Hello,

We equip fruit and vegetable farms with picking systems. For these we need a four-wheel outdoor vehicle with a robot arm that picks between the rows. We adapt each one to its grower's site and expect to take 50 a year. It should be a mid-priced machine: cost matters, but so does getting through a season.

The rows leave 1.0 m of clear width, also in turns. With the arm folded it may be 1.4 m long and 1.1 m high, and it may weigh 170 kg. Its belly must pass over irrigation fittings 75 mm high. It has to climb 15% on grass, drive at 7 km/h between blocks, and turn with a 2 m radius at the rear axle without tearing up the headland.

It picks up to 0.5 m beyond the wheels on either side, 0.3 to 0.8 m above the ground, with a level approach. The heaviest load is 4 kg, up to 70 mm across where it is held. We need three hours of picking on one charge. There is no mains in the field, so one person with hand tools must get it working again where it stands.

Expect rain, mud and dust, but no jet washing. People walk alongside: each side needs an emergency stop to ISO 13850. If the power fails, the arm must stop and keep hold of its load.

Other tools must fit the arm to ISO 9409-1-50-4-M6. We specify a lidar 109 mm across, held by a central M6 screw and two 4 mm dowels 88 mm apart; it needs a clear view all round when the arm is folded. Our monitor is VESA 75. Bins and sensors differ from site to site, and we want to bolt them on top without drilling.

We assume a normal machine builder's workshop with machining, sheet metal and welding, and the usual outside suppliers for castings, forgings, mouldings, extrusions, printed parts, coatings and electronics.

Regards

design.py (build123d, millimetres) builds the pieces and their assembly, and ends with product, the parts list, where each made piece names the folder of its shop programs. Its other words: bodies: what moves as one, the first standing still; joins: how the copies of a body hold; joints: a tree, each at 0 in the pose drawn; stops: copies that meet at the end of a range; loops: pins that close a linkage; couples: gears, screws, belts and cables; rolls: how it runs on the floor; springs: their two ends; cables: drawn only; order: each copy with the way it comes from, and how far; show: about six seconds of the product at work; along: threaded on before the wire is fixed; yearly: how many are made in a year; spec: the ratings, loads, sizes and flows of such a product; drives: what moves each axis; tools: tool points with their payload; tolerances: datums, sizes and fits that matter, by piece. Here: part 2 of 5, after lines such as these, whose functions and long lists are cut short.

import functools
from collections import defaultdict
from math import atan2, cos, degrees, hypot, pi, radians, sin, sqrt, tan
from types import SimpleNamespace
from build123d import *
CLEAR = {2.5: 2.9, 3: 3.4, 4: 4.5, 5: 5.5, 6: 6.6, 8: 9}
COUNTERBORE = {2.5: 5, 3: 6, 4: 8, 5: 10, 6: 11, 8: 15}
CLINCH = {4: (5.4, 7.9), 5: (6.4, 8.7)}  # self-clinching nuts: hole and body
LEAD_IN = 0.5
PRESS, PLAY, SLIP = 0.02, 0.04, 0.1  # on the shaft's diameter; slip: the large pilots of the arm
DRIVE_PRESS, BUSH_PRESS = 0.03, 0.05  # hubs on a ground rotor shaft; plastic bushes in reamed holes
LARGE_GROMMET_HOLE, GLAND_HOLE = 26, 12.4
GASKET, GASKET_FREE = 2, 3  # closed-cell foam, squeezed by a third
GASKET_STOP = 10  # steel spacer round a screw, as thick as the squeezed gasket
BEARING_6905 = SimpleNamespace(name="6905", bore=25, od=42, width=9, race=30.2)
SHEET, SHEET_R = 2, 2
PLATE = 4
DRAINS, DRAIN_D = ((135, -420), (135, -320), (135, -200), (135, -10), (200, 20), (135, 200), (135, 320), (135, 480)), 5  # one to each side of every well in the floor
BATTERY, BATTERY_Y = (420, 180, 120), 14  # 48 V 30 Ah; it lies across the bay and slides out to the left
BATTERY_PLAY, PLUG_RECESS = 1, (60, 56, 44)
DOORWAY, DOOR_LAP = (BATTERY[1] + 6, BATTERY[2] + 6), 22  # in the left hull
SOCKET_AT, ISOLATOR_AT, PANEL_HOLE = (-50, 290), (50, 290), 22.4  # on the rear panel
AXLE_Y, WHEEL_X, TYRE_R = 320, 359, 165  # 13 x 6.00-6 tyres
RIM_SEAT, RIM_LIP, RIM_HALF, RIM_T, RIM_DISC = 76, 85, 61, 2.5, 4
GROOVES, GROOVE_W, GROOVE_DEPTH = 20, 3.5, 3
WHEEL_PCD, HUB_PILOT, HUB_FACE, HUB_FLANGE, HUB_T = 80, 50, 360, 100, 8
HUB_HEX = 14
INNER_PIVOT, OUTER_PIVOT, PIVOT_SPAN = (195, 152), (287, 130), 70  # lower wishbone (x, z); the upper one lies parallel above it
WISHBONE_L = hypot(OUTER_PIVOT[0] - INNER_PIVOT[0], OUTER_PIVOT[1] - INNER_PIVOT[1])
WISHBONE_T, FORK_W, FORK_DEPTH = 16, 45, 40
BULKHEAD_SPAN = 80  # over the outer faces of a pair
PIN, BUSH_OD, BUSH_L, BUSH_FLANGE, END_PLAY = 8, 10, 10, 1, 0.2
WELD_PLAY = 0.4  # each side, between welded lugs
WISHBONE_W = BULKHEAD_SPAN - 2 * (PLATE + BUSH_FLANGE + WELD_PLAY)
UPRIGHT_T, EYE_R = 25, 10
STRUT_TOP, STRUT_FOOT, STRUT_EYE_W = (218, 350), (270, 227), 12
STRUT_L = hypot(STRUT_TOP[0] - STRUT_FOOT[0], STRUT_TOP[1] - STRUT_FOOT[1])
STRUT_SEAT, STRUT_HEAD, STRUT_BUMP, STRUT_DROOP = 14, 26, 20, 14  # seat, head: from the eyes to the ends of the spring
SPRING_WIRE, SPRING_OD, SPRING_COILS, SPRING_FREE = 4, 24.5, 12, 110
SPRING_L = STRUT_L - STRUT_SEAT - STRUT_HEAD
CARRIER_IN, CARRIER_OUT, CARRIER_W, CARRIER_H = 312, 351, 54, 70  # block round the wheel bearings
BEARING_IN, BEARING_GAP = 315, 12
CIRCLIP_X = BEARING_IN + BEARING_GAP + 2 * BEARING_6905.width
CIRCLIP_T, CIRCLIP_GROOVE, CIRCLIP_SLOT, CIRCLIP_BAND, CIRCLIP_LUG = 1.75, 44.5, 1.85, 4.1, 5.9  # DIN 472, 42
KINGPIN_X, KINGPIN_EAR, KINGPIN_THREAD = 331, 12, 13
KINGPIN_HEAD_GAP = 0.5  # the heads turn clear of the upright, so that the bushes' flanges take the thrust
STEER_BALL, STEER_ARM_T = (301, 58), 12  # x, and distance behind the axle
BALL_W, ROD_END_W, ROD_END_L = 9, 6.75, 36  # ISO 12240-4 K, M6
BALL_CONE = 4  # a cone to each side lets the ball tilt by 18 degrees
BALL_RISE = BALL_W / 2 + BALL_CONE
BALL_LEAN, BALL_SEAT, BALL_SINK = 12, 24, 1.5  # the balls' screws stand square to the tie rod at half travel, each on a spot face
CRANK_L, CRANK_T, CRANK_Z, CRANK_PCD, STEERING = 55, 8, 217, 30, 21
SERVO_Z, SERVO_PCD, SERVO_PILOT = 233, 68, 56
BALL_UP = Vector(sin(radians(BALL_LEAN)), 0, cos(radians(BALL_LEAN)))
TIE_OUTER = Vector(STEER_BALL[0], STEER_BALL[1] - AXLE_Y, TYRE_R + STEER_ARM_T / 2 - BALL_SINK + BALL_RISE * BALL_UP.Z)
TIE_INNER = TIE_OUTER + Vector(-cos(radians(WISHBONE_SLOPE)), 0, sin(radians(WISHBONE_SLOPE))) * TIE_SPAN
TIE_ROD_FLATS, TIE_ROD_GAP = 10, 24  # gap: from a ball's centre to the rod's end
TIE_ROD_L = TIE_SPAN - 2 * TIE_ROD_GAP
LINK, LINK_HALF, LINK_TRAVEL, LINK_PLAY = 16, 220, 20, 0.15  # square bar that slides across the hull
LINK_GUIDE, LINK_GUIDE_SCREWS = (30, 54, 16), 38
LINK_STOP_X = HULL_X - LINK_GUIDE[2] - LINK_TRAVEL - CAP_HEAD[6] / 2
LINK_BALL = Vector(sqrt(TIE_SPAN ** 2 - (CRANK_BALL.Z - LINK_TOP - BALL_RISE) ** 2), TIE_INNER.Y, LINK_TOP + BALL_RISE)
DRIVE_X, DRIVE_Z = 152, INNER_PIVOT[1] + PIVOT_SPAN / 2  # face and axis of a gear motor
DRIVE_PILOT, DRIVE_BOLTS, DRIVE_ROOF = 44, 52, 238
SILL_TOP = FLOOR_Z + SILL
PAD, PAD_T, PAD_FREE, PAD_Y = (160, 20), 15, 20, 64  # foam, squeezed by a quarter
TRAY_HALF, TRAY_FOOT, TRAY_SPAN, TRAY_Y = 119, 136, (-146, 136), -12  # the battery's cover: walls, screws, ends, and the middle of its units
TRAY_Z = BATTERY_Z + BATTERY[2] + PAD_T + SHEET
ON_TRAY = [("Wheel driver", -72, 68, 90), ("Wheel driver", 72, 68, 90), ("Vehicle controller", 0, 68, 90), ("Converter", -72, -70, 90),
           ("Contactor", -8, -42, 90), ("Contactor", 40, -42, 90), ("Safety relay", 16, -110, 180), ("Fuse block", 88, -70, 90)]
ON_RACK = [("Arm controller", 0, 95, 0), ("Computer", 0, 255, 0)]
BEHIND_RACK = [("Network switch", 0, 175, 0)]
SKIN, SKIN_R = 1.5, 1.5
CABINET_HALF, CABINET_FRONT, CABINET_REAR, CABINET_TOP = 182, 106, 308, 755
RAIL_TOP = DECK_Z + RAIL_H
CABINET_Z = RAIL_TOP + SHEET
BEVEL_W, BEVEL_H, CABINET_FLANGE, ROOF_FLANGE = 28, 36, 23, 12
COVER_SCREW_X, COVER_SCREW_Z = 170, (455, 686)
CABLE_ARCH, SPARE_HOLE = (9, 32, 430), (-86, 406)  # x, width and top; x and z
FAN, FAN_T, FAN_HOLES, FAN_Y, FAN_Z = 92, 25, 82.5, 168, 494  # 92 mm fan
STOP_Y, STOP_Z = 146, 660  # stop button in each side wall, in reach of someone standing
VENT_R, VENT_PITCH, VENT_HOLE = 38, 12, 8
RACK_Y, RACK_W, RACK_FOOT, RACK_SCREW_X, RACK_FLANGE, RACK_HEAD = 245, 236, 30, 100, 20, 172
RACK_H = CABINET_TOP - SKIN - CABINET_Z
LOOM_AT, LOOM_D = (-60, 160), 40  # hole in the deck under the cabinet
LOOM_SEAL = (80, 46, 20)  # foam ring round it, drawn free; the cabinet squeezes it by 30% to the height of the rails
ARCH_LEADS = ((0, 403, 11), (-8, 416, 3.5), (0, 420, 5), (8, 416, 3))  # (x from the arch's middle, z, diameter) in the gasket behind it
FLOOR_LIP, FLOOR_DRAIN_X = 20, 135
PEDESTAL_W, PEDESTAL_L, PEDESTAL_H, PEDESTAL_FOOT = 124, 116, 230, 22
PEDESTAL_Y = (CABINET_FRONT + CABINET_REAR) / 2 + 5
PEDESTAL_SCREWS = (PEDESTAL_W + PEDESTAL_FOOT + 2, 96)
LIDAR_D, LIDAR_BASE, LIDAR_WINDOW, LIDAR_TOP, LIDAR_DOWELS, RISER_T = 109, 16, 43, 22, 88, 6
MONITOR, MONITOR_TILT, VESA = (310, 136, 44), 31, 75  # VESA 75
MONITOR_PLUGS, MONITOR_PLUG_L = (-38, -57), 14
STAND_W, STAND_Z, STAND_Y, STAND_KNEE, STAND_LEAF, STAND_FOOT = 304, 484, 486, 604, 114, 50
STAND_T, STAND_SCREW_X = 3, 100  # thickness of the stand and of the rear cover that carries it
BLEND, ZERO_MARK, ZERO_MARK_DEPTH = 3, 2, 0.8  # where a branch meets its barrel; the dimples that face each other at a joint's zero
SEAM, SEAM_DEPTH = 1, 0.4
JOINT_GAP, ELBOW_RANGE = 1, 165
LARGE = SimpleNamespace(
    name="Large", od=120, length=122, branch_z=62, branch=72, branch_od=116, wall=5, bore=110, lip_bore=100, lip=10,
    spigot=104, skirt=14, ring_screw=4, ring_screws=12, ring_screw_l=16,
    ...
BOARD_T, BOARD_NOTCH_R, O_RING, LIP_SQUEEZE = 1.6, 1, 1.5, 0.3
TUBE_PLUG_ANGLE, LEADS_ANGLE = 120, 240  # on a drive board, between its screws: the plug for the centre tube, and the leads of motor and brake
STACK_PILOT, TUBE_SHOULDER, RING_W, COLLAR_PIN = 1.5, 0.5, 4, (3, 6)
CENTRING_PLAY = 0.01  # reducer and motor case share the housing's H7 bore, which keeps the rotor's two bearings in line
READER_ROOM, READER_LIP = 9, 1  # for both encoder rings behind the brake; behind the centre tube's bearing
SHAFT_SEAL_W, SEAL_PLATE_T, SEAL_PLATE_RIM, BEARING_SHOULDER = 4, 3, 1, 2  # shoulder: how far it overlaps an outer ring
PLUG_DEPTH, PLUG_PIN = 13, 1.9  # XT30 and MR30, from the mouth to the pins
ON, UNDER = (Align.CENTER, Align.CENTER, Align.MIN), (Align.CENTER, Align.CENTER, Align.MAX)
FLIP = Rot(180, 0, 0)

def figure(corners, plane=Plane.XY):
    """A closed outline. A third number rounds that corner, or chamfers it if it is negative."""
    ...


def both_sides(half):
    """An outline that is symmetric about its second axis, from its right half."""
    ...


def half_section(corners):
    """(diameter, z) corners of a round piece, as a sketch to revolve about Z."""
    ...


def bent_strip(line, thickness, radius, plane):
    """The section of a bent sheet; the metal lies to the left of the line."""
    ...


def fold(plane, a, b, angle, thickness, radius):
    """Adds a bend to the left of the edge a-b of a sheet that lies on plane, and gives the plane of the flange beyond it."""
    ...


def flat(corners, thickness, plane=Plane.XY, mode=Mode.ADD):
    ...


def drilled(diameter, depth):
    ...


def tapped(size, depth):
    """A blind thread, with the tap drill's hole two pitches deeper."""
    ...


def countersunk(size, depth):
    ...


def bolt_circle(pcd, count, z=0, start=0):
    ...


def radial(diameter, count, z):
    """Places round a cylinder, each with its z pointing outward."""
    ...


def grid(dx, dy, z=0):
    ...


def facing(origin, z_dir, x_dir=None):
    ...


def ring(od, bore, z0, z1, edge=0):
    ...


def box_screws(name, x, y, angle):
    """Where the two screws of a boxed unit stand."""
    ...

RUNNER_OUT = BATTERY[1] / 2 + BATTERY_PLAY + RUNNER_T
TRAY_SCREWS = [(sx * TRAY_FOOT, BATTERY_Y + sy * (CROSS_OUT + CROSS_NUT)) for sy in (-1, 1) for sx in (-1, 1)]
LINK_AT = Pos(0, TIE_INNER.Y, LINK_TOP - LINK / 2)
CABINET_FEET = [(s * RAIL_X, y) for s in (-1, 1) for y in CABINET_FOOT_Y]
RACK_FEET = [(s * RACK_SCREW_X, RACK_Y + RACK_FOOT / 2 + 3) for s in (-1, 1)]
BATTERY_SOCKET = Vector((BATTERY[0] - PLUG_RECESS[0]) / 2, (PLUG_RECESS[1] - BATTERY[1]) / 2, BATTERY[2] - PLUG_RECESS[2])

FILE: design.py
def make_battery():
    """Its plug and its grip lie behind the door; a bevel at the far end lifts the pads."""
    length, width, height = BATTERY
    with BuildPart() as part:
        Box(length, width, height, align=ON)
        chamfer(part.edges().filter_by(Axis.Y).group_by(Axis.X)[0].sort_by(Axis.Z)[-1], 8)
        with Locations(BATTERY_SOCKET):
            Box(*PLUG_RECESS, align=ON, mode=Mode.SUBTRACT)
            Box(20, 44, 16, align=ON)  # power and data socket
        flat([(length / 2 - x, height - z) for x, z in ((0, 22), (0, 50), (32, 50), (32, 8), (12, 8), (12, 22))], 90, Plane.XZ.offset(15 - width / 2), Mode.SUBTRACT)  # grip
    return part.part


def make_battery_pad():
    """Foam strip, faced with slide tape; two hold the battery down, and two between hull and door."""
    with BuildPart() as part:
        Box(*PAD, PAD_FREE, align=ON)
    return part.part


def make_battery_cover():
    """A bridge on four legs, between which the battery slides; it carries the drivers."""
    side, foot, (front, rear) = TRAY_HALF, TRAY_FOOT + 10, TRAY_SPAN
    way, top = RUNNER_OUT + 1, SILL_TOP + DOORWAY[1]
    with BuildPart() as part:
        extrude(bent_strip([(-foot, SILL_TOP), (-side, SILL_TOP), (-side, TRAY_Z - SHEET), (side, TRAY_Z - SHEET), (side, SILL_TOP), (foot, SILL_TOP)], SHEET, SHEET_R, Plane.XZ.offset(-front)), rear - front, dir=(0, 1, 0))
        flat([(BATTERY_Y + y, *rest) for y, *rest in both_sides([(way, SILL_TOP), (way, top, 3)])], 2 * foot, Plane.YZ.offset(-foot), Mode.SUBTRACT)
        with Locations(*[(x, y, SILL_TOP + SHEET) for x, y in TRAY_SCREWS]):
            drilled(CLEAR[5], SHEET)
        with Locations(*[Pos(0, TRAY_Y, TRAY_Z) * at for unit in ON_TRAY for at in box_screws(*unit)]):
            drilled(CLINCH[4][0], SHEET)
    return part.part


# ================================================================ suspension, steering and wheels
def make_wishbone():
    """From the inner pivot (along y through the origin) to the fork at x = WISHBONE_L."""
    half, fork, end = WISHBONE_W / 2, UPRIGHT_T / 2 + BUSH_FLANGE + END_PLAY, WISHBONE_T / 2
    with BuildPart() as part:
        with BuildSketch():
            add(figure([(-end, -half), (14, -half, 10), (WISHBONE_L - 24, -FORK_W / 2, 10), (WISHBONE_L + end, -FORK_W / 2), (WISHBONE_L + end, -fork), (WISHBONE_L - FORK_DEPTH, -fork, 5.5),
                        (WISHBONE_L - FORK_DEPTH, fork, 5.5), (WISHBONE_L + end, fork), (WISHBONE_L + end, FORK_W / 2), (WISHBONE_L - 24, FORK_W / 2, 10), (14, half, 10), (-end, half)]))
            add(figure([(12, 12 - half, 5.5), (WISHBONE_L - FORK_DEPTH - 10, 18 - half, 5.5), (WISHBONE_L - FORK_DEPTH - 10, half - 18, 5.5), (12, half - 12, 5.5)]), mode=Mode.SUBTRACT)
        extrude(amount=end, both=True)
        ends = part.edges().filter_by(Axis.Y).group_by(Axis.X)
        chamfer(ends[0] + ends[-1], 4)
        with Locations(Plane.XZ):
            Hole(BUSH_OD / 2)
            with Locations((WISHBONE_L, 0)):
                Hole(PIN / 2)
    return part.part


UPRIGHT_PIVOTS = [OUTER_PIVOT, (OUTER_PIVOT[0], OUTER_PIVOT[1] + PIVOT_SPAN)]


def horn(top):
    """Corners of the horn that takes the strut, from an upright's top edge round to its upper pivot."""
    x, z = STRUT_FOOT
    return [(OUTER_PIVOT[0] + 10, top, 6.5), (x + 6, z + EYE_R, 9), (x - EYE_R, z + EYE_R, 9), (x - EYE_R, z - 6, 9), (OUTER_PIVOT[0] - EYE_R, UPRIGHT_PIVOTS[1][1] + 4, 6.5)]


def pivot_holes():
    with Locations(Plane.XZ):
        with Locations(*UPRIGHT_PIVOTS):
            Hole(BUSH_OD / 2)
        with Locations(STRUT_FOOT):
            Hole(PIN / 2)
    with Locations((STRUT_FOOT[0], 0, STRUT_FOOT[1] - 12)):
        Box(80, STRUT_EYE_W + 2 * END_PLAY, 30, align=ON, mode=Mode.SUBTRACT)


def wheel_bearing_seat():
    """Bored from outside to a shoulder, with a DIN 472 groove."""
    od = BEARING_6905.od  # a K7 seat, drawn at its nominal size
    section = half_section([(0, CARRIER_IN - 1), (od - 4, CARRIER_IN - 1), (od - 4, BEARING_IN), (od, BEARING_IN), (od, CIRCLIP_X), (CIRCLIP_GROOVE, CIRCLIP_X), (CIRCLIP_GROOVE, CIRCLIP_X + CIRCLIP_SLOT), (od, CIRCLIP_X + CIRCLIP_SLOT),
                            (od, CARRIER_OUT - LEAD_IN), (od + 2 * LEAD_IN, CARRIER_OUT), (0, CARRIER_OUT)])
    revolve(Pos(0, 0, TYRE_R) * Rot(0, 90, 0) * section, Axis((0, 0, TYRE_R), (1, 0, 0)), mode=Mode.SUBTRACT)


JAW_HALF = CARRIER_H / 2 + BUSH_FLANGE + END_PLAY / 2


def make_front_upright():
    """C-shaped carrier of the kingpins."""
    half = CARRIER_H / 2 + KINGPIN_EAR - KINGPIN_HEAD_GAP
    back, nose, low, top = OUTER_PIVOT[0] - EYE_R, KINGPIN_X + 11, TYRE_R - half, TYRE_R + half
    with BuildPart() as part:
        extrude(figure([(back, low - 2, 9), (OUTER_PIVOT[0] + 10, low - 2, 6), (OUTER_PIVOT[0] + 20, low, 6.5), (nose, low, 2), (nose, TYRE_R - JAW_HALF, 1), (OUTER_PIVOT[0] + 11, TYRE_R - JAW_HALF, 6.5),
                        (OUTER_PIVOT[0] + 11, TYRE_R + JAW_HALF, 6.5), (nose, TYRE_R + JAW_HALF, 1), (nose, top, 2), *horn(top)], Plane.XZ), UPRIGHT_T / 2, both=True)
        pivot_holes()
        with Locations((KINGPIN_X, 0, TYRE_R)):
            Hole(6)
    return part.part


def make_rear_upright():
    """Carries the wheel bearings, and is open inward for the half shaft's joint."""
    back, low, top = OUTER_PIVOT[0] - EYE_R, OUTER_PIVOT[1] - EYE_R, UPRIGHT_PIVOTS[1][1] + EYE_R
    with BuildPart() as part:
        extrude(figure([(back, low, 9), (CARRIER_IN, low, 10), (CARRIER_OUT, TYRE_R - 29, 4), (CARRIER_OUT, TYRE_R + 29, 4), (CARRIER_IN, top, 10), *horn(top), (back, top - 2 * EYE_R, 8), (CARRIER_IN, TYRE_R + 25, 8.5),
                        (CARRIER_IN, TYRE_R - 25, 8.5), (back, low + 2 * EYE_R, 9)], Plane.XZ), CARRIER_W / 2, both=True)
        with Locations(*[(CARRIER_IN - 6, s * (UPRIGHT_T + CARRIER_W) / 2, TYRE_R) for s in (-1, 1)]):
            Box(100, CARRIER_W, 200, align=(Align.MAX, Align.CENTER, Align.CENTER), mode=Mode.SUBTRACT)
        pivot_holes()
        wheel_bearing_seat()
    return part.part


def ball_seat(centre, side=1):
    """The leaning face under a tie rod's ball."""
    foot = centre - BALL_UP * BALL_RISE
    return Pos(side * foot.X, foot.Y, foot.Z) * Rot(0, side * BALL_LEAN, 0)


def spot_faces(*seats):
    with Locations(*seats):
        Cylinder(BALL_SEAT / 2, BALL_RISE, align=ON, mode=Mode.SUBTRACT)
        drilled(6, 20)


KNUCKLE_SEAT = ball_seat(TIE_OUTER + (0, AXLE_Y, 0))
LINK_SEATS = [ball_seat(TIE_INNER - LINK_AT.position, s) for s in (1, -1)]
LINK_THREADS = [Pos(x, 0, LINK / 2) for x in (-LINK_STOP_X, LINK_STOP_X, LINK_BALL.X)]


def make_knuckle():
    """Bearing block with the steering arm, for the left side."""
    x, y = STEER_BALL
    with BuildPart() as part:
        with Locations(((CARRIER_IN + CARRIER_OUT) / 2, 0, TYRE_R)):
            Box(CARRIER_OUT - CARRIER_IN, CARRIER_W, CARRIER_H)
        extrude(figure([(CARRIER_IN, 0), (CARRIER_OUT, 0), (CARRIER_OUT, CARRIER_W / 2), (CARRIER_OUT - 10, CARRIER_W / 2, 6.5), (x + 6, y + 9, 7), (x - 12, y + 7, 7), (x - 6, y - 10, 7),
                        (CARRIER_IN, CARRIER_W / 2, 6.5)], Plane.XY.offset(TYRE_R)), STEER_ARM_T / 2, both=True)
        wheel_bearing_seat()
        with Locations((KINGPIN_X, 0, TYRE_R)):
            Hole(4)
        spot_faces(KNUCKLE_SEAT)
    return part.part


def make_right_knuckle():
    """The same block, turned over, with the ball's seat on its other face."""
    with BuildPart() as part:
        add(mirror(make_knuckle(), Plane.XY.offset(TYRE_R), mode=Mode.PRIVATE))
    return part.part


def make_hub():
    """Along z, which counts from the middle of the robot."""
    journal, shoulder = BEARING_6905.bore + PRESS / 2, CIRCLIP_X
    with BuildPart() as part:
        revolve(half_section([(HUB_HEX + 0.2, BEARING_IN + 0.5), (journal, BEARING_IN + 0.5, -LEAD_IN), (journal, shoulder), (28.5, shoulder), (28.5, HUB_FACE - HUB_T), (HUB_FLANGE, HUB_FACE - HUB_T, -LEAD_IN), (HUB_FLANGE, HUB_FACE, -LEAD_IN),
                              (HUB_PILOT - 0.1, HUB_FACE), (HUB_PILOT - 0.1, HUB_FACE + 10, -1), (26, HUB_FACE + 10, -LEAD_IN), (26, HUB_FACE - 2), (HUB_HEX + 0.2, HUB_FACE - 2)]), Axis.Z)
        with BuildSketch(Plane.XY.offset(BEARING_IN)):
            RegularPolygon(HUB_HEX / 2, 6, major_radius=False)
        extrude(amount=HUB_FACE - BEARING_IN, mode=Mode.SUBTRACT)
        with Locations(*bolt_circle(WHEEL_PCD, 4, HUB_FACE, 45)):
            drilled(8, HUB_T)
    return part.part


def make_axle_plug():
    """Closes a front hub from inside and takes its screw."""
    with BuildPart() as part:
        revolve(half_section([(0, BEARING_IN - 6), (28.5, BEARING_IN - 6, -LEAD_IN), (28.5, BEARING_IN), (HUB_HEX - 0.1, BEARING_IN), (HUB_HEX - 0.1, BEARING_IN + 30, -LEAD_IN), (0, BEARING_IN + 30)]), Axis.Z)
        with Locations((0, 0, BEARING_IN + 30)):
            tapped(8, 22)
    return part.part


def make_inner_spacer():
    return ring(28.5, BEARING_6905.bore + 0.1, 0, BEARING_GAP, 0.3)


def make_outer_spacer():
    return ring(BEARING_6905.od - 0.1, BEARING_6905.od - 4, 0, BEARING_GAP, 0.3)


def make_circlip():
    with BuildPart() as part:
        with BuildSketch():
            Circle(CIRCLIP_GROOVE / 2)
            Circle(CIRCLIP_GROOVE / 2 - CIRCLIP_BAND, mode=Mode.SUBTRACT)
            with PolarLocations(CIRCLIP_GROOVE / 2 - CIRCLIP_LUG + 2.6, 2, -22, 88):
                Circle(2.6)
                Circle(1.25, mode=Mode.SUBTRACT)
            with Locations((CIRCLIP_GROOVE / 2, 0)):
                Rectangle(14, 8, mode=Mode.SUBTRACT)
        extrude(amount=CIRCLIP_T)
    return part.part


STRUT_SPACER_L = BULKHEAD_SPAN / 2 - PLATE - STRUT_EYE_W / 2 - WELD_PLAY


def make_strut_spacer():
    return ring(12, PIN + 0.2, 0, STRUT_SPACER_L)


def strut_eye(z, way):
    with Locations((0, 0, z)):
        Cylinder(9, STRUT_EYE_W, rotation=(90, 0, 0))
        with Locations((0, 0, way * 7)):
            Box(12, STRUT_EYE_W, 11)
    with Locations(Plane.XZ), Locations((0, z)):
        Hole(PIN / 2)


STRUT_LIP = 45  # lower end of the strut's outer tube


def make_strut_body():
    """Outer tube of a sealed spring strut; z runs from the lower eye to the upper one."""
    seat, end = STRUT_L - STRUT_HEAD, STRUT_L - STRUT_SEAT + 2.5
    with BuildPart() as part:
        revolve(half_section([(28.1, STRUT_LIP), (32, STRUT_LIP, -0.6), (32, seat - 20.5), (31.2, seat - 20), (32, seat - 19.5), (32, end, -1.5), (0, end), (0, seat), (30, seat), (30, STRUT_LIP + 6), (28.1, STRUT_LIP + 6)]), Axis.Z)
        strut_eye(STRUT_L, -1)
    return part.part


def make_strut_plunger():
    collar, top = STRUT_LIP + 6 + STRUT_DROOP, STRUT_L - STRUT_HEAD - STRUT_BUMP
    with BuildPart() as part:
        revolve(half_section([(0, STRUT_SEAT - 2), (28, STRUT_SEAT - 2, -1.5), (28, collar), (29.9, collar), (29.9, top), (25.5, top), (25.5, STRUT_SEAT), (0, STRUT_SEAT)]), Axis.Z)
        strut_eye(0, 1)
    return part.part


def make_strut_spring():
    return ring(SPRING_OD, SPRING_OD - 2 * SPRING_WIRE, 0, SPRING_L)


def make_rod_end():
    """Housing of an M6 male rod end; the shank points along +x."""
    with BuildPart() as part:
        Cylinder(10, ROD_END_W)
        with BuildSketch(Plane.YZ):
            Circle(3)
        extrude(amount=ROD_END_L)
        Sphere(6.4, mode=Mode.SUBTRACT)
    return part.part


def make_rod_end_ball():
    with BuildPart() as part:
        Sphere(6.35)
        Cylinder(7, BALL_W, mode=Mode.INTERSECT)
        Hole(3.05)
    return part.part


def make_ball_cone():
    with BuildPart() as part:
        revolve(half_section([(6.1, 0), (11, 0), (11, 0.8), (8, 2.8), (8, BALL_CONE), (6.1, BALL_CONE)]), Axis.Z)
    return part.part


def make_tie_rod():
    """Turnbuckle: the thread at its upper end is left-handed, so that a spanner sets the toe."""
    with BuildPart() as part:
        with BuildSketch():
            RegularPolygon(TIE_ROD_FLATS / 2, 6, major_radius=False)
        extrude(amount=TIE_ROD_L)
        with Locations(FLIP, Pos(0, 0, TIE_ROD_L)):
            tapped(6, 16)
    return part.part


def make_centre_link():
    """Carries the tie rods' inner balls out to the line of the wishbones' pivots."""
    with BuildPart() as part:
        Box(2 * LINK_HALF, LINK, LINK)
        spot_faces(*LINK_SEATS)
        with Locations(*LINK_THREADS):
            drilled(6, LINK)
    return part.part


def make_link_guide():
    """Bears and wipes the centre link, and shuts its window in the hull."""
    width, height, thick = LINK_GUIDE
    with BuildPart() as part:
        with BuildSketch():
            RectangleRounded(width, height, 4)
            Rectangle(LINK + LINK_PLAY, LINK + LINK_PLAY, mode=Mode.SUBTRACT)
        extrude(amount=thick)
        with GridLocations(0, LINK_GUIDE_SCREWS, 1, 2):
            Hole(CLEAR[5] / 2)
    return part.part


def make_steering_crank():
    with BuildPart() as part:
        flat(both_sides([(10, -CRANK_L - 11, 8), (25, 0, 12), (15, 23, 10)]), CRANK_T)
        with Locations((0, -CRANK_L)):
            Hole(3)
        with Locations(*bolt_circle(CRANK_PCD, 4, start=45)):
            Hole(CLEAR[5] / 2)
    return part.part


SERVO_NOSE = SERVO_Z - CRANK_Z - CRANK_T


def make_servo_case():
    with BuildPart() as part:
        revolve(half_section([(42.2, -PLATE), (SERVO_PILOT, -PLATE, -LEAD_IN), (SERVO_PILOT, 0), (80, 0), (80, 38), (74, 40), (74, 88, 3), (0, 88), (0, 20), (42.2, 20)]), Axis.Z)
        with Locations(*[at * FLIP for at in bolt_circle(SERVO_PCD, 4, start=45)]):
            drilled(5, 12)
    return part.part


def make_servo_output():
    with BuildPart() as part:
        with Locations((0, 0, -SERVO_NOSE)):
            Cylinder(21, SERVO_NOSE + 19.9, align=ON)
        with Locations(*[at * FLIP for at in bolt_circle(CRANK_PCD, 4, -SERVO_NOSE, 45)]):
            drilled(5, 12)
    return part.part


def make_gear_motor_case():
    """Right-angle planetary gear head (output along +z) with its brushless motor, brake and encoder along +x."""
    with BuildPart() as part:
        Box(80, 80, 78, align=UNDER)
        chamfer(part.edges().filter_by(Axis.Z), 4)
        Cylinder(DRIVE_PILOT / 2, PLATE, align=ON)
        with BuildSketch(Plane.YZ.offset(40)):
            with Locations((0, -40)):
                RectangleRounded(72, 72, 10)
        extrude(amount=100)
        with BuildSketch(Plane.YZ.offset(140)):
            with Locations((0, -40)):
                Circle(32)
        extrude(amount=40)
        with Locations((0, 0, PLATE)):
            drilled(30.2, 50)
        with Locations(*grid(DRIVE_BOLTS, DRIVE_BOLTS)):
            drilled(6, 14)
    return part.part


YOKE_NECK, YOKE_D = 15, 32
DRIVE_NOSE = INNER_PIVOT[0] - YOKE_NECK - 10 - DRIVE_X
PLUNGE = 2  # the inner stub slides this far each way in the gear motor's socket


def make_gear_motor_output():
    with BuildPart() as part:
        with Locations((0, 0, DRIVE_NOSE)):
            Cylinder(15, DRIVE_NOSE + 50 - PLATE - 0.1, align=UNDER)
        with BuildSketch(Plane.XY.offset(DRIVE_NOSE)):
            RegularPolygon(HUB_HEX / 2, 6, major_radius=False)
        extrude(amount=-30, mode=Mode.SUBTRACT)
    return part.part


def yoke(at, length):
    """The fork of a universal joint: its pin lies along x, its neck toward +z."""
    with BuildPart(mode=Mode.PRIVATE) as fork:
        with BuildSketch(Plane.YZ):
            Circle(6)
            Rectangle(12, YOKE_NECK, align=(Align.CENTER, Align.MIN))
            Circle(3.03, mode=Mode.SUBTRACT)
        extrude(amount=YOKE_D / 2, both=True)
        Box(21, 20, 2 * YOKE_NECK, mode=Mode.SUBTRACT)
        with Locations((0, 0, YOKE_NECK)):
            Cone(YOKE_D / 2 + 1.2, 14.25, length, align=ON)
    add(at * fork.part)


def stub_yoke(neck, stub, thread):
    with BuildPart() as part:
        yoke(Location(), neck)
        with BuildSketch(Plane.XY.offset(YOKE_NECK + neck)):
            RegularPolygon(HUB_HEX / 2 - 0.03, 6, major_radius=False)
        extrude(amount=stub)
        if thread:
            with Locations((0, 0, YOKE_NECK + neck + stub)):
                drilled(8, thread)
    return part.part


def make_inner_yoke():
    return stub_yoke(10 - PLUNGE, 28 + PLUNGE, 0)


def make_outer_yoke():
    with BuildPart() as part:
        add(stub_yoke(8, 35, 24))
        with Locations((0, 0, YOKE_NECK + 8)):
            Cylinder(14.25, BEARING_IN - OUTER_PIVOT[0] - YOKE_NECK - 8, align=ON)
    return part.part


def make_half_shaft():
    with BuildPart() as part:
        yoke(Location(), 8)
        yoke(Pos(0, 0, WISHBONE_L) * FLIP, 8)
        with Locations((0, 0, WISHBONE_L / 2)):
            Cylinder(10, WISHBONE_L - 2 * YOKE_NECK - 2)
    return part.part


def make_cross():
    with BuildPart() as part:
        for turn in ((90, 0, 0), (0, 90, 0)):
            Cylinder(3, YOKE_D, rotation=turn)
        Box(9, 20.8, 8)
        Box(20.8, 9, 8)
    return part.part

def make_rim():
    """Pressed 6 inch rim; z points outward from its middle."""
    disc, inner, lip = HUB_FACE - WHEEL_X, RIM_SEAT - RIM_T, RIM_HALF - RIM_T
    with BuildPart() as part:
        revolve(half_section([(HUB_PILOT, disc), (120, disc, 3), (2 * inner, -16, 4), (2 * inner, -RIM_HALF, 5), (2 * RIM_LIP, -RIM_HALF, 1), (2 * RIM_LIP, -lip, 1), (2 * RIM_SEAT, -lip, 2.5), (2 * RIM_SEAT, -15, 6), (127, disc + 2, 2),
                              (129, 30, 5), (2 * RIM_SEAT, 40, 6), (2 * RIM_SEAT, lip, 2.5), (2 * RIM_LIP, lip, 1), (2 * RIM_LIP, RIM_HALF, 1), (2 * inner, RIM_HALF, 5), (2 * inner, 41.5, 4), (124, 31.5, 7), (122, disc + RIM_DISC, 5), (HUB_PILOT, disc + RIM_DISC)]), Axis.Z)
        with Locations((0, 0, disc + RIM_DISC - 0.5)):
            Torus(WHEEL_PCD / 2 + 12, 2.5)  # pressed bead
        with Locations(Rot(0, 0, 100) * Pos(63, 0, 20) * Rot(0, -40, 0)):
            Cylinder(4, 26, align=ON)  # valve
        with Locations(*bolt_circle(WHEEL_PCD, 4, start=45)):
            Hole(CLEAR[8] / 2)
    return part.part


def tyre_body(inset):
    """The tyre as a full ring, its tread and shoulders set in by so much."""
    bead = RIM_HALF - RIM_T
    with BuildSketch(Plane.XZ) as section:
        with BuildLine():
            crown = ThreePointArc((128 - inset / 2, -64 + inset), (TYRE_R - inset, 0), (128 - inset / 2, 64 - inset))
            for end, s in ((crown @ 0, -1), (crown @ 1, 1)):
                ThreePointArc(end, (108, s * (70 - inset)), (RIM_LIP + 1, s * (bead + 2 - inset)))
            Polyline((RIM_LIP + 1, bead + 2 - inset), (RIM_LIP + 0.5, bead - inset), (RIM_SEAT + 2.5, bead - inset), (RIM_SEAT, bead - 2.5 - inset),
                     (RIM_SEAT, 2.5 + inset - bead), (RIM_SEAT + 2.5, inset - bead), (RIM_LIP + 0.5, inset - bead), (RIM_LIP + 1, inset - bead - 2))
        make_face()
    with BuildPart() as part:
        revolve(section.sketch, Axis.Z)
    return part.part


def tread_groove(points):
    """A groove that follows the points (round the tyre, across it) at an even depth."""
    with BuildPart() as part:
        with BuildSketch(Plane.YZ.offset(120)):
            with BuildLine():
                sides = [Spline(*[(u + s * GROOVE_W * 0.6, v) for u, v in points]) for s in (-1, 1)]
                for end in (0, 1):
                    Line(sides[0] @ end, sides[1] @ end)
            make_face()
        extrude(amount=50)
        add(tyre_body(GROOVE_DEPTH), mode=Mode.SUBTRACT)
    return part.part


def make_tyre():
    wave = [(-4, 74), (-11, 56), (-11, 38), (0, 20), (12, 7)]
    long = tread_groove(wave + [(14, 0)] + [(u, -v) for u, v in reversed(wave)])
    short = [tread_groove([(u, s * v) for u, v in ((-4, 74), (-11, 56), (-12, 44), (-9, 32))]) for s in (-1, 1)]
    with BuildPart() as part:
        add(tyre_body(0))
        add(tyre_body(11), mode=Mode.SUBTRACT)
        add([Rot(0, 0, 360 * (i + shift) / GROOVES + 3) * groove for i in range(GROOVES) for groove, shift in ((long, 0), (short[0], 0.5), (short[1], 0.5))], mode=Mode.SUBTRACT)
    return part.part


# ================================================================ cabinet, lidar and monitor
CABINET_L, LIDAR_LEAD_Y = CABINET_REAR - CABINET_FRONT, PEDESTAL_Y - 40
PEDESTAL_FEET = [(sx * PEDESTAL_SCREWS[0] / 2, PEDESTAL_Y + sy * PEDESTAL_SCREWS[1] / 2) for sx in (-1, 1) for sy in (-1, 1)]


def make_left_cabinet_half():
    """Foot flange, wall, bevel and half the roof, with a flange on wall and roof for each cover's gasket."""
    x, low, high, setback = CABINET_HALF, CABINET_Z + 30, CABINET_TOP - BEVEL_H - 12, SKIN + SKIN_R
    wall, roof, eaves = Plane.YZ.offset(x - SKIN), Plane.XY.offset(CABINET_TOP - SKIN), x - BEVEL_W - 12
    with BuildPart() as part:
        extrude(bent_strip([(x - CABINET_FLANGE, CABINET_Z), (x, CABINET_Z), (x, CABINET_TOP - BEVEL_H), (x - BEVEL_W, CABINET_TOP), (0, CABINET_TOP)], SKIN, SKIN_R, Plane.XZ.offset(-CABINET_FRONT)), CABINET_L, dir=(0, 1, 0))
        for y, way in ((CABINET_FRONT, 1), (CABINET_REAR, -1)):
            root, relief = y + way * setback, y + way * (setback + SKIN)
            flat([(y, low - 2), (relief, low - 2), (relief, low), (root, low), (root, high), (relief, high), (relief, high + 2), (y, high + 2)], SKIN, wall, Mode.SUBTRACT)
            flange = fold(wall, *[(root, z) for z in (low, high)[::way]], -90, SKIN, SKIN_R)
            flat([(0, 0), (high - low, 0), (high - low, CABINET_FLANGE - setback, 3), (0, CABINET_FLANGE - setback, 3)], SKIN, flange)
            with Locations(*[facing((COVER_SCREW_X, y, z), (0, -way, 0)) for z in COVER_SCREW_Z]):
                drilled(CLINCH[5][0], SKIN)
            flat([(0, y), (0, root), (eaves, root), (eaves, relief), (eaves + 2, relief), (eaves + 2, y)], SKIN, roof, Mode.SUBTRACT)
            lip = fold(roof, *[(across, root) for across in (eaves, 0)[::way]], -90, SKIN, SKIN_R)
            flat([(0, 0), (eaves, 0), (eaves, ROOF_FLANGE - setback), (0, ROOF_FLANGE - setback)], SKIN, lip)
        with BuildSketch(wall):
            with Locations((FAN_Y, FAN_Z)):
                rows = [(VENT_PITCH * (i + j % 2 / 2), VENT_PITCH * sqrt(3) / 2 * j) for i in range(-4, 4) for j in range(-4, 5)]
                with Locations(*[p for p in rows if hypot(*p) < VENT_R]):
                    RegularPolygon(VENT_HOLE / 2, 6, rotation=30)
                with GridLocations(FAN_HOLES, FAN_HOLES, 2, 2):
                    Circle(CLEAR[4] / 2)
            with Locations((STOP_Y, STOP_Z)):
                Circle(PANEL_HOLE / 2)
        extrude(amount=SKIN, mode=Mode.SUBTRACT)
        with Locations(*[(fx, fy, CABINET_Z + SKIN) for fx, fy in CABINET_FEET if fx > 0]):
            drilled(CLEAR[6], SKIN)
        with Locations(*[(fx, fy, CABINET_TOP) for fx, fy in PEDESTAL_FEET if fx > 0]):
            drilled(CLINCH[5][0], SKIN)
        with Locations((0, LIDAR_LEAD_Y, CABINET_TOP)):
            drilled(GLAND_HOLE, SKIN)  # lidar lead
    return part.part


def make_right_cabinet_half():
    with BuildPart() as part:
        add(mirror(make_left_cabinet_half(), Plane.YZ, mode=Mode.PRIVATE))
    return part.part


def cabinet_cover(thickness, hole=6):
    """Drawn flat, x across and y up, as seen from outside."""
    with BuildPart() as part:
        flat(both_sides([(CABINET_HALF, RAIL_TOP + 0.5, 2), (CABINET_HALF, CABINET_TOP - BEVEL_H, 3), (CABINET_HALF - BEVEL_W, CABINET_TOP, 3)]), thickness)
        with Locations(*[(s * COVER_SCREW_X, z) for s in (-1, 1) for z in COVER_SCREW_Z]):
            Hole(hole / 2)
    return part.part


def cover_gasket(tongue):
    """Closed foam frame between a cover and the cabinet's walls, roof and floor; tongue: corners that its lower edge takes in."""
    side, low, top = CABINET_HALF - CABINET_FLANGE, RAIL_TOP + FLOOR_LIP, CABINET_TOP - ROOF_FLANGE
    with BuildPart() as part:
        add(cabinet_cover(GASKET_FREE, GASKET_STOP))
        flat(both_sides([(side, low, 3), (side, top - ROOF_FLANGE, 3), (side - ROOF_FLANGE, top, 3)]) + tongue, GASKET_FREE, mode=Mode.SUBTRACT)
    return part.part


def make_cover_gasket():
    return cover_gasket([])


def make_front_gasket():
    """Its tongue closes the arch from behind; the leads' plugs are pushed through its holes."""
    x, width, top = CABLE_ARCH
    low, half = RAIL_TOP + FLOOR_LIP, width / 2 + 12
    with BuildPart() as part:
        add(cover_gasket([(x - half, low), (x - half, top + 12, 8), (x + half, top + 12, 8), (x + half, low)]))
        for aside, z, diameter in ARCH_LEADS:
            with Locations((x + aside, z)):
                Hole(diameter / 2)
    return part.part


def make_front_cover():
    x, width, top = CABLE_ARCH
    with BuildPart() as part:
        add(cabinet_cover(SKIN))
        with BuildSketch():
            with Locations((x, RAIL_TOP)):
                SlotOverall(2 * (top - RAIL_TOP), width, rotation=90)
            with Locations(SPARE_HOLE):
                Circle(3.5)
        extrude(amount=SKIN, mode=Mode.SUBTRACT)
    return part.part


def make_arch_trim():
    """Rubber channel over the edge of the front cover's arch."""
    (x, width, top), cover = CABLE_ARCH, make_front_cover()
    with BuildPart() as part:
        with BuildSketch(Plane.XY.offset(-1)):
            with Locations((x, RAIL_TOP)):
                for grow, mode in ((4, Mode.ADD), (-1.2, Mode.SUBTRACT)):
                    SlotOverall(2 * (top - RAIL_TOP + grow), width + 2 * grow, rotation=90, mode=mode)
        extrude(amount=SKIN + 2)
        split(bisect_by=Plane((0, CABINET_Z + 1, 0), z_dir=(0, 1, 0)))
        add(cover, mode=Mode.SUBTRACT)
    return part.part


def make_loom_seal():
    """Keeps rain out of the way from deck to cabinet."""
    od, bore, height = LOOM_SEAL
    with BuildPart() as part:
        Cylinder(od / 2, height, align=ON)
        Hole(bore / 2)
    return part.part


def make_service_plug():
    """RJ45 plug in its boot; the lead enters along +y."""
    with BuildPart() as part:
        Box(16, 34, 15, align=ON)
        chamfer(part.edges().filter_by(Axis.Y), 2)
    return part.part


STAND_SCREW_Z = STAND_Z + STAND_FOOT - 16
REAR_LEADS = (-130, CABINET_Z + 40)


def make_rear_cover():
    with BuildPart() as part:
        add(cabinet_cover(STAND_T))
        with Locations(*[(x, STAND_SCREW_Z) for x in (-STAND_SCREW_X, 0, STAND_SCREW_X)]):
            Hole(CLINCH[5][0] / 2)
        with Locations((-REAR_LEADS[0], REAR_LEADS[1])):
            Hole(LARGE_GROMMET_HOLE / 2)  # monitor leads
    return part.part


RACK_FRONT = facing((0, RACK_Y, CABINET_Z), (0, -1, 0), (1, 0, 0))
RACK_TIES = [(x, y) for x, y in PEDESTAL_FEET if y > RACK_Y]
RACK_BEHIND = facing((0, RACK_Y + SHEET, CABINET_Z), (0, 1, 0), (-1, 0, 0))


def make_rack_plate():
    """A tray on edge, screwed to the cabinet's floor and roof; it carries controller, computer and switch."""
    back, setback = Plane(RACK_FRONT).offset(-SHEET), SHEET + SHEET_R
    side, low, high, head = RACK_W / 2 - setback, setback, RACK_H - setback, RACK_HEAD / 2
    with BuildPart() as part:
        flat(both_sides([(side, low), (side, high)]), SHEET, back)
        for a, b, depth in (((side - 3, low), (3 - side, low), RACK_FOOT), ((-head, high), (head, high), RACK_FOOT), ((side, high - 3), (side, low + 3), RACK_FLANGE), ((-side, low + 3), (-side, high - 3), RACK_FLANGE)):
            length = hypot(b[0] - a[0], b[1] - a[1])
            flat([(0, 0), (length, 0), (length, depth - setback, 3), (0, depth - setback, 3)], SHEET, fold(back, a, b, -90, SHEET, SHEET_R))
        with Locations(*[RACK_FRONT * at for unit in ON_RACK + BEHIND_RACK for at in box_screws(*unit)]):
            drilled(CLINCH[4][0], SHEET)
        with Locations(*[(x, y, CABINET_Z + SHEET) for x, y in RACK_FEET]):
            drilled(CLEAR[5], SHEET)
        with Locations(*[(x, y, CABINET_Z + RACK_H) for x, y in RACK_TIES]):
            drilled(CLINCH[5][0], SHEET)
    return part.part


def make_cabinet_floor():
    """Bridges the rails. A lip along front and rear takes the gaskets; what comes in by the vents drains on to the deck."""
    plane, setback, side = Plane.XY.offset(RAIL_TOP), SHEET + SHEET_R, CABINET_HALF - CABINET_FLANGE - 3
    arch, gap = CABLE_ARCH[0], CABLE_ARCH[1] / 2 - SHEET
    lips = [((-side, side), CABINET_REAR, -1), ((-side, arch - gap), CABINET_FRONT, 1), ((arch + gap, side), CABINET_FRONT, 1)]
    with BuildPart() as part:
        flat(both_sides([(CABINET_HALF, CABINET_FRONT, 2), (CABINET_HALF, CABINET_REAR, 2)]), SHEET, plane)
        for (left, right), y, way in lips:
            root, relief = y + way * setback, y + way * (setback + SHEET)
            flat([(left - SHEET, y), (left - SHEET, relief), (left, relief), (left, root), (right, root), (right, relief), (right + SHEET, relief), (right + SHEET, y)], SHEET, plane, Mode.SUBTRACT)
            lip = fold(plane, *[(x, root) for x in (right, left)[::way]], 90, SHEET, SHEET_R)
            flat([(0, 0), (right - left, 0), (right - left, FLOOR_LIP - setback, 2), (0, FLOOR_LIP - setback, 2)], SHEET, lip)
        drains = [(s * FLOOR_DRAIN_X, (CABINET_FRONT + CABINET_REAR) / 2) for s in (-1, 1)]
        for places, diameter in ((CABINET_FEET, CLEAR[6]), (RACK_FEET, CLINCH[5][0]), ([LOOM_AT], LOOM_D), (drains, DRAIN_D)):
            with Locations(*[(x, y, CABINET_Z) for x, y in places]):
                drilled(diameter, SHEET)
    return part.part


def make_fan():
    with BuildPart() as part:
        with BuildSketch():
            RectangleRounded(FAN, FAN, 5)
            Circle(FAN / 2 - 2, mode=Mode.SUBTRACT)
        extrude(amount=-FAN_T)
        Cylinder(17, FAN_T, align=UNDER)
        with Locations((0, 0, -FAN_T + 1.5)):
            Box(FAN - 2, 4, 3)
        with Locations((0, 0, -11)), PolarLocations(28, 7):
            Box(28, 20, 1.2, rotation=(40, 0, 0))
        with Locations(*grid(FAN_HOLES, FAN_HOLES)):
            drilled(4, FAN_T)
    return part.part


def make_pedestal():
    """Open bridge on the roof, centred on its origin. One leg is cut 60 mm below the top and butt-welded after bending, since the legs are longer than the top is wide."""
    side, foot = PEDESTAL_W / 2 - SHEET, PEDESTAL_W / 2 + PEDESTAL_FOOT
    with BuildPart() as part:
        extrude(bent_strip([(-foot, 0), (-side, 0), (-side, PEDESTAL_H - SHEET), (side, PEDESTAL_H - SHEET), (side, 0), (foot, 0)], SHEET, SHEET_R, Plane.XZ), PEDESTAL_L / 2, both=True)
        with Locations(*grid(*PEDESTAL_SCREWS, SHEET)):
            drilled(6, SHEET)
        with Locations((0, 0, PEDESTAL_H)):
            drilled(CLEAR[6], SHEET)
            with GridLocations(0, LIDAR_DOWELS, 1, 2):
                drilled(4.3, SHEET)
    return part.part


def make_lidar_riser():
    with BuildPart() as part:
        Cylinder(LIDAR_D / 2, RISER_T, align=ON)
        Hole(CLEAR[6] / 2)
        with GridLocations(0, LIDAR_DOWELS, 1, 2):
            Hole(2)
    return part.part


def make_lidar_base():
    with BuildPart() as part:
        Cylinder(LIDAR_D / 2, LIDAR_BASE, align=ON)
        with Locations(facing((0, 2 - LIDAR_D / 2, LIDAR_BASE / 2), (0, -1, 0))):
            Cylinder(6, 10, align=ON)  # lead outlet
        with Locations(Rot(0, 0, -120) * facing((LIDAR_D / 2, 0, LIDAR_BASE / 2), (1, 0, 0))):
            drilled(9, 3)  # breather
        with Locations(FLIP):
            drilled(6, 12)
            with GridLocations(0, LIDAR_DOWELS, 1, 2):
                drilled(4.1, 6)
    return part.part


def make_lidar_window():
    return ring(LIDAR_D - 1, LIDAR_D - 7, LIDAR_BASE, LIDAR_BASE + LIDAR_WINDOW)


def make_lidar_top():
    with BuildPart() as part:
        with Locations((0, 0, LIDAR_BASE + LIDAR_WINDOW)):
            Cylinder(LIDAR_D / 2, LIDAR_TOP, align=ON)
        fillet(part.edges().sort_by(Axis.Z)[-1], 4)
    return part.part


STAND_UP = Vector(0, -sin(radians(MONITOR_TILT)), cos(radians(MONITOR_TILT)))
MONITOR_AT = facing(Vector(0, STAND_Y, STAND_KNEE) + STAND_UP * (VESA / 2 + 12), (0, STAND_UP.Z, -STAND_UP.Y), (-1, 0, 0))


def make_monitor_stand():
    """Foot on the rear cover, shelf, riser and a leaning leaf for the monitor."""
    back, tip = CABINET_REAR + GASKET + STAND_T, Vector(0, STAND_Y, STAND_KNEE) + STAND_UP * STAND_LEAF
    with BuildPart() as part:
        extrude(bent_strip([(back, STAND_Z + STAND_FOOT), (back, STAND_Z), (STAND_Y, STAND_Z), (STAND_Y, STAND_KNEE), (tip.Y, tip.Z)], STAND_T, STAND_T, Plane.YZ), STAND_W / 2, both=True)
        with Locations(*[facing((x, back + STAND_T, STAND_SCREW_Z), (0, 1, 0)) for x in (-STAND_SCREW_X, 0, STAND_SCREW_X)]):
            drilled(CLEAR[5], STAND_T)
        with Locations(*[facing((x, STAND_Y, STAND_SCREW_Z), (0, 1, 0)) for x in (-STAND_SCREW_X, 0, STAND_SCREW_X)]):
            drilled(12, STAND_T)  # way in for the driver
        with Locations(*[MONITOR_AT * at for at in grid(VESA, VESA)]):
            drilled(CLEAR[4], STAND_T)
    return part.part


def make_monitor():
    width, height, depth = MONITOR
    with BuildPart() as part:
        Box(width, height, depth, align=ON)
        chamfer(part.edges().group_by(Axis.Z)[0], 2)
        with Locations((0, 0, depth)):
            Box(width - 24, height - 24, 1.5, align=UNDER, mode=Mode.SUBTRACT)
        with Locations(*[(width / 2, y, depth / 2) for y in MONITOR_PLUGS]):
            Box(MONITOR_PLUG_L, 14, 9, align=(Align.MIN, Align.CENTER, Align.CENTER))
        with Locations(*[at * FLIP for at in grid(VESA, VESA)]):
            drilled(4, 10)
    return part.part


# ================================================================ arm: pieces of a joint, in two sizes
def branch_end(z, reach):
    """The mouth of a housing's branch; its z points outward."""
    return facing((reach, 0, z), (1, 0, 0), (0, 0, 1))


def ring_seats(j, od, mouth):
    """Where a ring of radial screws enters a skirt whose mouth looks along +z of that place."""
    return [mouth * at for at in radial(od, j.ring_screws, -j.skirt / 2)]


def zero_marks(j, od, mouth):
    return [mouth * Rot(0, 0, -360 / j.ring_screws) * at for at in radial(od, 2, -j.skirt / 2)]


def skirt(j, od, mouth):
    """Bores the socket for an output flange or collar, with its ring of countersunk holes and its zero marks."""
    revolve(mouth * half_section([(0, 0), (0, -j.skirt), (j.spigot, -j.skirt), (j.spigot, -LEAD_IN), (j.spigot + 2 * LEAD_IN, 0)]), Axis(mouth.position, Plane(mouth).z_dir), mode=Mode.SUBTRACT)
    with Locations(*ring_seats(j, od, mouth)):
        countersunk(j.ring_screw, (od - j.spigot) / 2 + 1)
    with Locations(*zero_marks(j, od, mouth)):
        drilled(ZERO_MARK, ZERO_MARK_DEPTH)


def seam(od, z):
    return ring(od, od - 2 * SEAM_DEPTH, z, z + SEAM)


def tee(j):
    """Outer body of a housing: a barrel with one branch, blended into it."""
    with BuildPart() as part:
        with Locations((0, 0, -BLEND)):
            Cylinder(j.od / 2, j.length + 2 * BLEND, rotation=(0, 0, 180), align=ON)
        with Locations(branch_end(j.branch_z, j.branch)):
            Cylinder(j.branch_od / 2, j.branch, align=UNDER)
        fillet(part.edges().filter_by(GeomType.BSPLINE), BLEND)
        Cylinder(j.od, j.length, align=ON, mode=Mode.INTERSECT)
    return part.part


def housing_core(j, stock=0):
    """The room inside a joint housing as it is cast, with so much stock left in the bores."""
    room, mouth, throat = j.od - 2 * j.wall, j.spigot - 2 * stock, j.spigot - 8
    bore, lip, flare = j.bore - 2 * stock, j.lip_bore - 2 * stock, 0 if stock else 2 * LEAD_IN
    way, front, back = j.case_d + 1 - 2 * stock, j.seat_z - stock, j.seat_z + j.seat_t
    with BuildPart() as part:
        revolve(half_section([(0, 0), (bore + flare, 0), (bore, LEAD_IN), (bore, front, stock), (way, front), (way, back), (room, back, 2), (room, j.length - j.lip - 3, 4), (lip, j.length - j.lip + 6 * stock / (room - j.lip_bore)),
                              (lip, j.length - LEAD_IN), (lip + flare, j.length), (0, j.length)]), Axis.Z)
        with Locations(branch_end(j.branch_z, j.branch)):
            Cylinder(throat / 2, j.branch, align=UNDER)
            Cylinder(mouth / 2, j.skirt - stock, align=UNDER)
        add(ring(j.bore, way, front, back), mode=Mode.SUBTRACT)
    return part.part


def housing(j):
    """Cast T with a seat for the reducer, a lip for the cap and a skirt in its branch."""
    with BuildPart() as part:
        add(tee(j))
        add(housing_core(j), mode=Mode.SUBTRACT)
        with Locations(*bolt_circle(j.outer_pcd, j.screws, j.seat_z, 180 / j.screws)), Locations(FLIP):
            tapped(j.screw, j.outer_screw_l - (j.seat_z - j.spline_z) + 1)
        with Locations(*bolt_circle(j.cap_pcd, j.cap_screws, j.length, 180 / j.cap_screws)):
            tapped(j.cap_screw, j.cap_screw_l - j.cap_seat + 1)
        skirt(j, j.branch_od, branch_end(j.branch_z, j.branch))
        with Locations(*zero_marks(j, j.od, Pos(0, 0, j.skirt))):
            drilled(ZERO_MARK, ZERO_MARK_DEPTH)
    return part.part


def cap_room(j):
    return j.lip_bore - 5.3


def cap(j):
    """Its rim stands on z = 0; the spigot below it carries an O-ring."""
    spigot, groove = j.lip_bore - 0.3, j.lip_bore - 1.6 * O_RING
    with BuildPart() as part:
        revolve(half_section([(cap_room(j), -4.5), (spigot, -4.5, -LEAD_IN), (spigot, -3.2), (groove, -3.2), (groove, -1.1), (spigot, -1.1), (spigot, 0), (j.od, 0), (j.od, j.cap_h - 0.7 * j.cap_edge, 2),
                              (j.od - 2 * j.cap_edge, j.cap_h, j.cap_edge), (0, j.cap_h), (0, j.cap_h - 2.5), (cap_room(j), j.cap_h - 2.5, 1)]), Axis.Z)
        with Locations(*bolt_circle(j.cap_pcd, j.cap_screws, j.cap_h, 180 / j.cap_screws)):
            drilled(COUNTERBORE[j.cap_screw] + 0.2, j.cap_h - j.cap_seat)
            drilled(CLEAR[j.cap_screw], j.cap_h)
    return part.part


def flange_end(j):
    return -j.skirt - JOINT_GAP


def flange_web(j):
    """The floor of the front bearing's seat, against which the centre tube's shoulder lies."""
    return j.flange_z - j.bearing.width - 1


def flange_dowel(j):
    return Rot(0, 0, j.dowel_angle) * Pos(j.inner_pcd / 2, 0, j.flange_z)


def output_flange(j):
    """Goes into the next link's skirt. Its rim centres it on the circular spline, and is bored in one setting with the seats for front bearing and centre tube."""
    end, od, rim, seat = flange_end(j), j.spigot - SLIP, j.flange_z + j.pilot, j.bearing.od + PRESS
    with BuildPart() as part:
        revolve(half_section([(j.tube_d, end + j.recess), (j.recess_d, end + j.recess), (j.recess_d, end, -LEAD_IN), (od, end, -LEAD_IN), (od, rim, -1), (j.spline_od, rim, -0.3), (j.spline_od, j.flange_z),
                              (seat, j.flange_z, -LEAD_IN), (seat, flange_web(j)), (j.tube_d, flange_web(j))]), Axis.Z)
        with Locations(*bolt_circle(j.inner_pcd, j.screws, end, j.inner_start)), Locations(FLIP):
            drilled(COUNTERBORE[j.screw], j.inner_sink)
            drilled(CLEAR[j.screw], j.flange_z - end)
        with Locations(flange_dowel(j)):
            drilled(j.dowel, j.dowel_l / 2)
        with Locations(*radial(j.spigot, j.ring_screws, end + j.skirt / 2)):
            tapped(j.ring_screw, j.ring_screw_l - j.ring_screw)
    return part.part


def motor_leads(j, z):
    """The hole in the motor case's rear wall, which the motor's plug passes."""
    return Rot(0, 0, LEADS_ANGLE) * Pos((j.stator_d - j.lead_hole - 3) / 2, 0, z)


def rear_bearing_z(j):
    return j.wall_z[1] - j.bearing.width


def shoulder_d(j):
    """The bore to each side of the rear bearing's outer ring."""
    return j.bearing.od - 2 * BEARING_SHOULDER


def brake_screws(j, z=0):
    return bolt_circle(j.stack_pcd, 3, z, 30)


def board_screws(j, z=0):
    return bolt_circle(j.stack_pcd, 3, z, 60)


def centring_d(j):
    return j.bore - CENTRING_PLAY


def motor_case(j):
    """Cup for the stator, with a recess for the seal plate. The rear bearing goes in from behind to a shoulder, and the brake, centred by a rim, shuts it in."""
    b, (inner, outer), recess, floor = j.bearing, j.wall_z, j.race_d + 4, j.flex_z + SEAL_PLATE_RIM
    with BuildPart() as part:
        revolve(half_section([(j.stator_d, floor, -0.3), (recess, floor), (recess, j.flex_z), (centring_d(j), j.flex_z, -0.3), (centring_d(j), j.seat_z, -0.3), (j.case_d, j.seat_z),
                              (j.case_d, outer + STACK_PILOT, -LEAD_IN), (j.brake_d, outer + STACK_PILOT), (j.brake_d, outer), (b.od - PRESS / 2, outer, -0.3), (b.od - PRESS / 2, rear_bearing_z(j)),
                              (shoulder_d(j), rear_bearing_z(j)), (shoulder_d(j), inner), (j.stator_d - 2, inner), (j.stator_d - 2, j.stator_z[1]), (j.stator_d, j.stator_z[1])]), Axis.Z)
        with Locations(*bolt_circle(j.outer_pcd, j.screws, j.seat_z, 180 / j.screws)):
            drilled(CLEAR[j.screw], j.seat_z - j.flex_z)
        with Locations(*brake_screws(j, outer)):
            drilled(j.stack_screw, outer - inner)
        with Locations(motor_leads(j, outer)):
            drilled(j.lead_hole, outer - inner)
    return part.part


def shaft_seal_z(j):
    return j.flex_z + SEAL_PLATE_T - SHAFT_SEAL_W


def seal_boss_d(j):
    return j.seal_d + 5


def seal_plate(j):
    """Wall between the greased reducer and the dry motor. It is pressed into the motor case, the flexspline's flange covers its rim, and its boss holds the shaft seal."""
    face, rear, front, rim, boss, spigot = j.flex_z, j.flex_z + SEAL_PLATE_T, shaft_seal_z(j) - 1.5, j.race_d + 4 - SLIP, seal_boss_d(j), j.stator_d + PRESS
    with BuildPart() as part:
        revolve(half_section([(j.seal_d - 3, front), (boss, front), (boss, face), (rim, face), (rim, face + SEAL_PLATE_RIM), (spigot, face + SEAL_PLATE_RIM), (spigot, rear, -0.3),
                              (j.seal_d, rear, -LEAD_IN), (j.seal_d, shaft_seal_z(j)), (j.seal_d - 3, shaft_seal_z(j))]), Axis.Z)
    return part.part


def rotor_shaft(j):
    """The rear bearing locates it, between a shoulder and the brake's hub. The front bearing is pressed on to a shoulder, and slides in the output flange. The seal runs on the hardened collar."""
    b, end = j.bearing, j.brake_z + 4
    front, rear, journal = j.flange_z - b.width, rear_bearing_z(j), b.bore + PRESS / 2
    with BuildPart() as part:
        revolve(half_section([(j.shaft_bore, front), (journal, front, -0.3), (journal, j.flange_z), (j.wave_d + DRIVE_PRESS, j.flange_z), (j.wave_d + DRIVE_PRESS, j.wave_z[1]), (j.collar_d, j.wave_z[1], -0.8), (j.collar_d, j.stator_z[0], -0.3),
                              (j.rotor_d - PLAY, j.stator_z[0]), (j.rotor_d - PLAY, rear - 1), (b.race - 1, rear - 1), (b.race - 1, rear), (journal, rear), (journal, j.wall_z[1] - 1), (j.tail_d + DRIVE_PRESS, j.wall_z[1] - 0.3),
                              (j.tail_d + DRIVE_PRESS, end, -0.3), (j.shaft_bore, end)]), Axis.Z)
    return part.part


def reader_wall(j):
    return j.brake_z + READER_ROOM


def tube_end(j):
    return reader_wall(j) + j.tube_bearing.width


def output_ring_z(j):
    return reader_wall(j) - 0.5 - RING_W


def ring_set_screw(j):
    return facing((j.tube_d / 2 + 4, 0, output_ring_z(j) + RING_W / 2), (1, 0, 0))


def centre_tube(j):
    """Guards the cables, and brings the output's angle to the encoder. Its front end is pressed into the flange; its rear end slides through encoder ring and bearing."""
    front, rear, body, tight, loose = flange_end(j) + j.recess, tube_end(j), j.tube_d + 2 * TUBE_SHOULDER, j.tube_d + DRIVE_PRESS, j.tube_d - PRESS
    with BuildPart() as part:
        revolve(half_section([(j.tube_bore, front), (tight, front, -0.3), (tight, flange_web(j)), (body, flange_web(j)), (body, output_ring_z(j)), (loose, output_ring_z(j)), (loose, rear, -0.3), (j.tube_bore, rear)]), Axis.Z)
    return part.part


def disc_d(j):
    return j.stack_pcd - 12


def notch_r(j):
    return disc_d(j) / 2 + 2


def lead_notch(j):
    """Open way for the leads of motor, brake and encoder; a wall stays between it and the brake's disc."""
    with Locations(Rot(0, 0, LEADS_ANGLE) * Pos(notch_r(j), 0, j.brake_z)):
        Box(20, j.notch, 40, align=(Align.MIN, Align.CENTER, Align.CENTER), mode=Mode.SUBTRACT)


def lead_mouths(j):
    """The keyed sockets of motor, brake and encoder lie side by side on top of a board, and open toward its notch."""
    return [Rot(0, 0, LEADS_ANGLE) * Pos(j.socket_r, side * j.socket_aside) * Rot(0, 0, 180) for side in (0, 1, -1)]


def plug_mouths(j):
    """Where a board's two power plugs open, each with its x pointing into the plug: toward the centre tube, and toward the branch."""
    return Rot(0, 0, TUBE_PLUG_ANGLE) * Pos(j.plug_gap, 0), Pos(j.lane - j.plug_gap, 0) * Rot(0, 0, 180)


def drive_board(j):
    """Ring with a flat on the branch's side, where the cables pass, and a notch through which the joint's own leads come up."""
    with BuildPart() as part:
        Cylinder(j.board_d / 2, BOARD_T, align=ON)
        Hole(j.board_hole / 2)
        with Locations(*board_screws(j)):
            Hole(j.stack_screw / 2 + 0.1)
        if j is LARGE:
            with Locations(*[at * Pos(PLUG_DEPTH, s * j.plug_pitch / 2) for at in plug_mouths(j) for s in (-1, 1)], *[lead_mouths(j)[0] * Pos(PLUG_DEPTH, s * j.phase[1]) for s in (-1, 0, 1)]):
                Hole(PLUG_PIN / 2)
        with Locations((j.board_flat, 0, 0)):
            Box(j.board_d, j.board_d, BOARD_T, align=(Align.MIN, Align.CENTER, Align.MIN), mode=Mode.SUBTRACT)
        with BuildSketch():
            with Locations(Rot(0, 0, LEADS_ANGLE) * Pos(j.board_notch + j.notch, 0)):
                RectangleRounded(2 * j.notch, j.notch, BOARD_NOTCH_R)
        extrude(amount=BOARD_T, mode=Mode.SUBTRACT)
    return part.part


def make_circular_spline(j):
    with BuildPart() as part:
        add(ring(j.spline_od - PRESS, j.flex_d + 0.4, j.flange_z, j.spline_z))
        with Locations(*bolt_circle(j.inner_pcd, j.screws, start=j.inner_start)):
            Hole(CLEAR[j.screw] / 2)
        with Locations(flange_dowel(j)):
            Hole((j.dowel + PLAY) / 2)
    return part.part


def make_inner_race(j):
    middle = (j.spline_z + j.race_z) / 2
    with BuildPart() as part:
        revolve(half_section([(j.flex_d + 3, j.spline_z), (j.race_d - 0.1, j.spline_z), (j.race_d - 0.1, middle - 2), (j.race_d + 3.9, middle), (j.race_d - 0.1, middle + 2), (j.race_d - 0.1, j.race_z - 0.5), (j.flex_d + 3, j.race_z - 0.5)]), Axis.Z)
        with Locations(*bolt_circle(j.inner_pcd, j.screws, start=j.inner_start)):
            Hole(j.screw / 2)
    return part.part


def make_outer_race(j):
    middle = (j.spline_z + j.race_z) / 2
    with BuildPart() as part:
        revolve(half_section([(j.race_d, j.spline_z), (centring_d(j), j.spline_z), (centring_d(j), j.race_z), (j.race_d, j.race_z), (j.race_d, middle + 2), (j.race_d + 4, middle), (j.race_d, middle - 2)]), Axis.Z)
        with Locations(*bolt_circle(j.outer_pcd, j.screws, start=180 / j.screws)):
            Hole(CLEAR[j.screw] / 2)
    return part.part
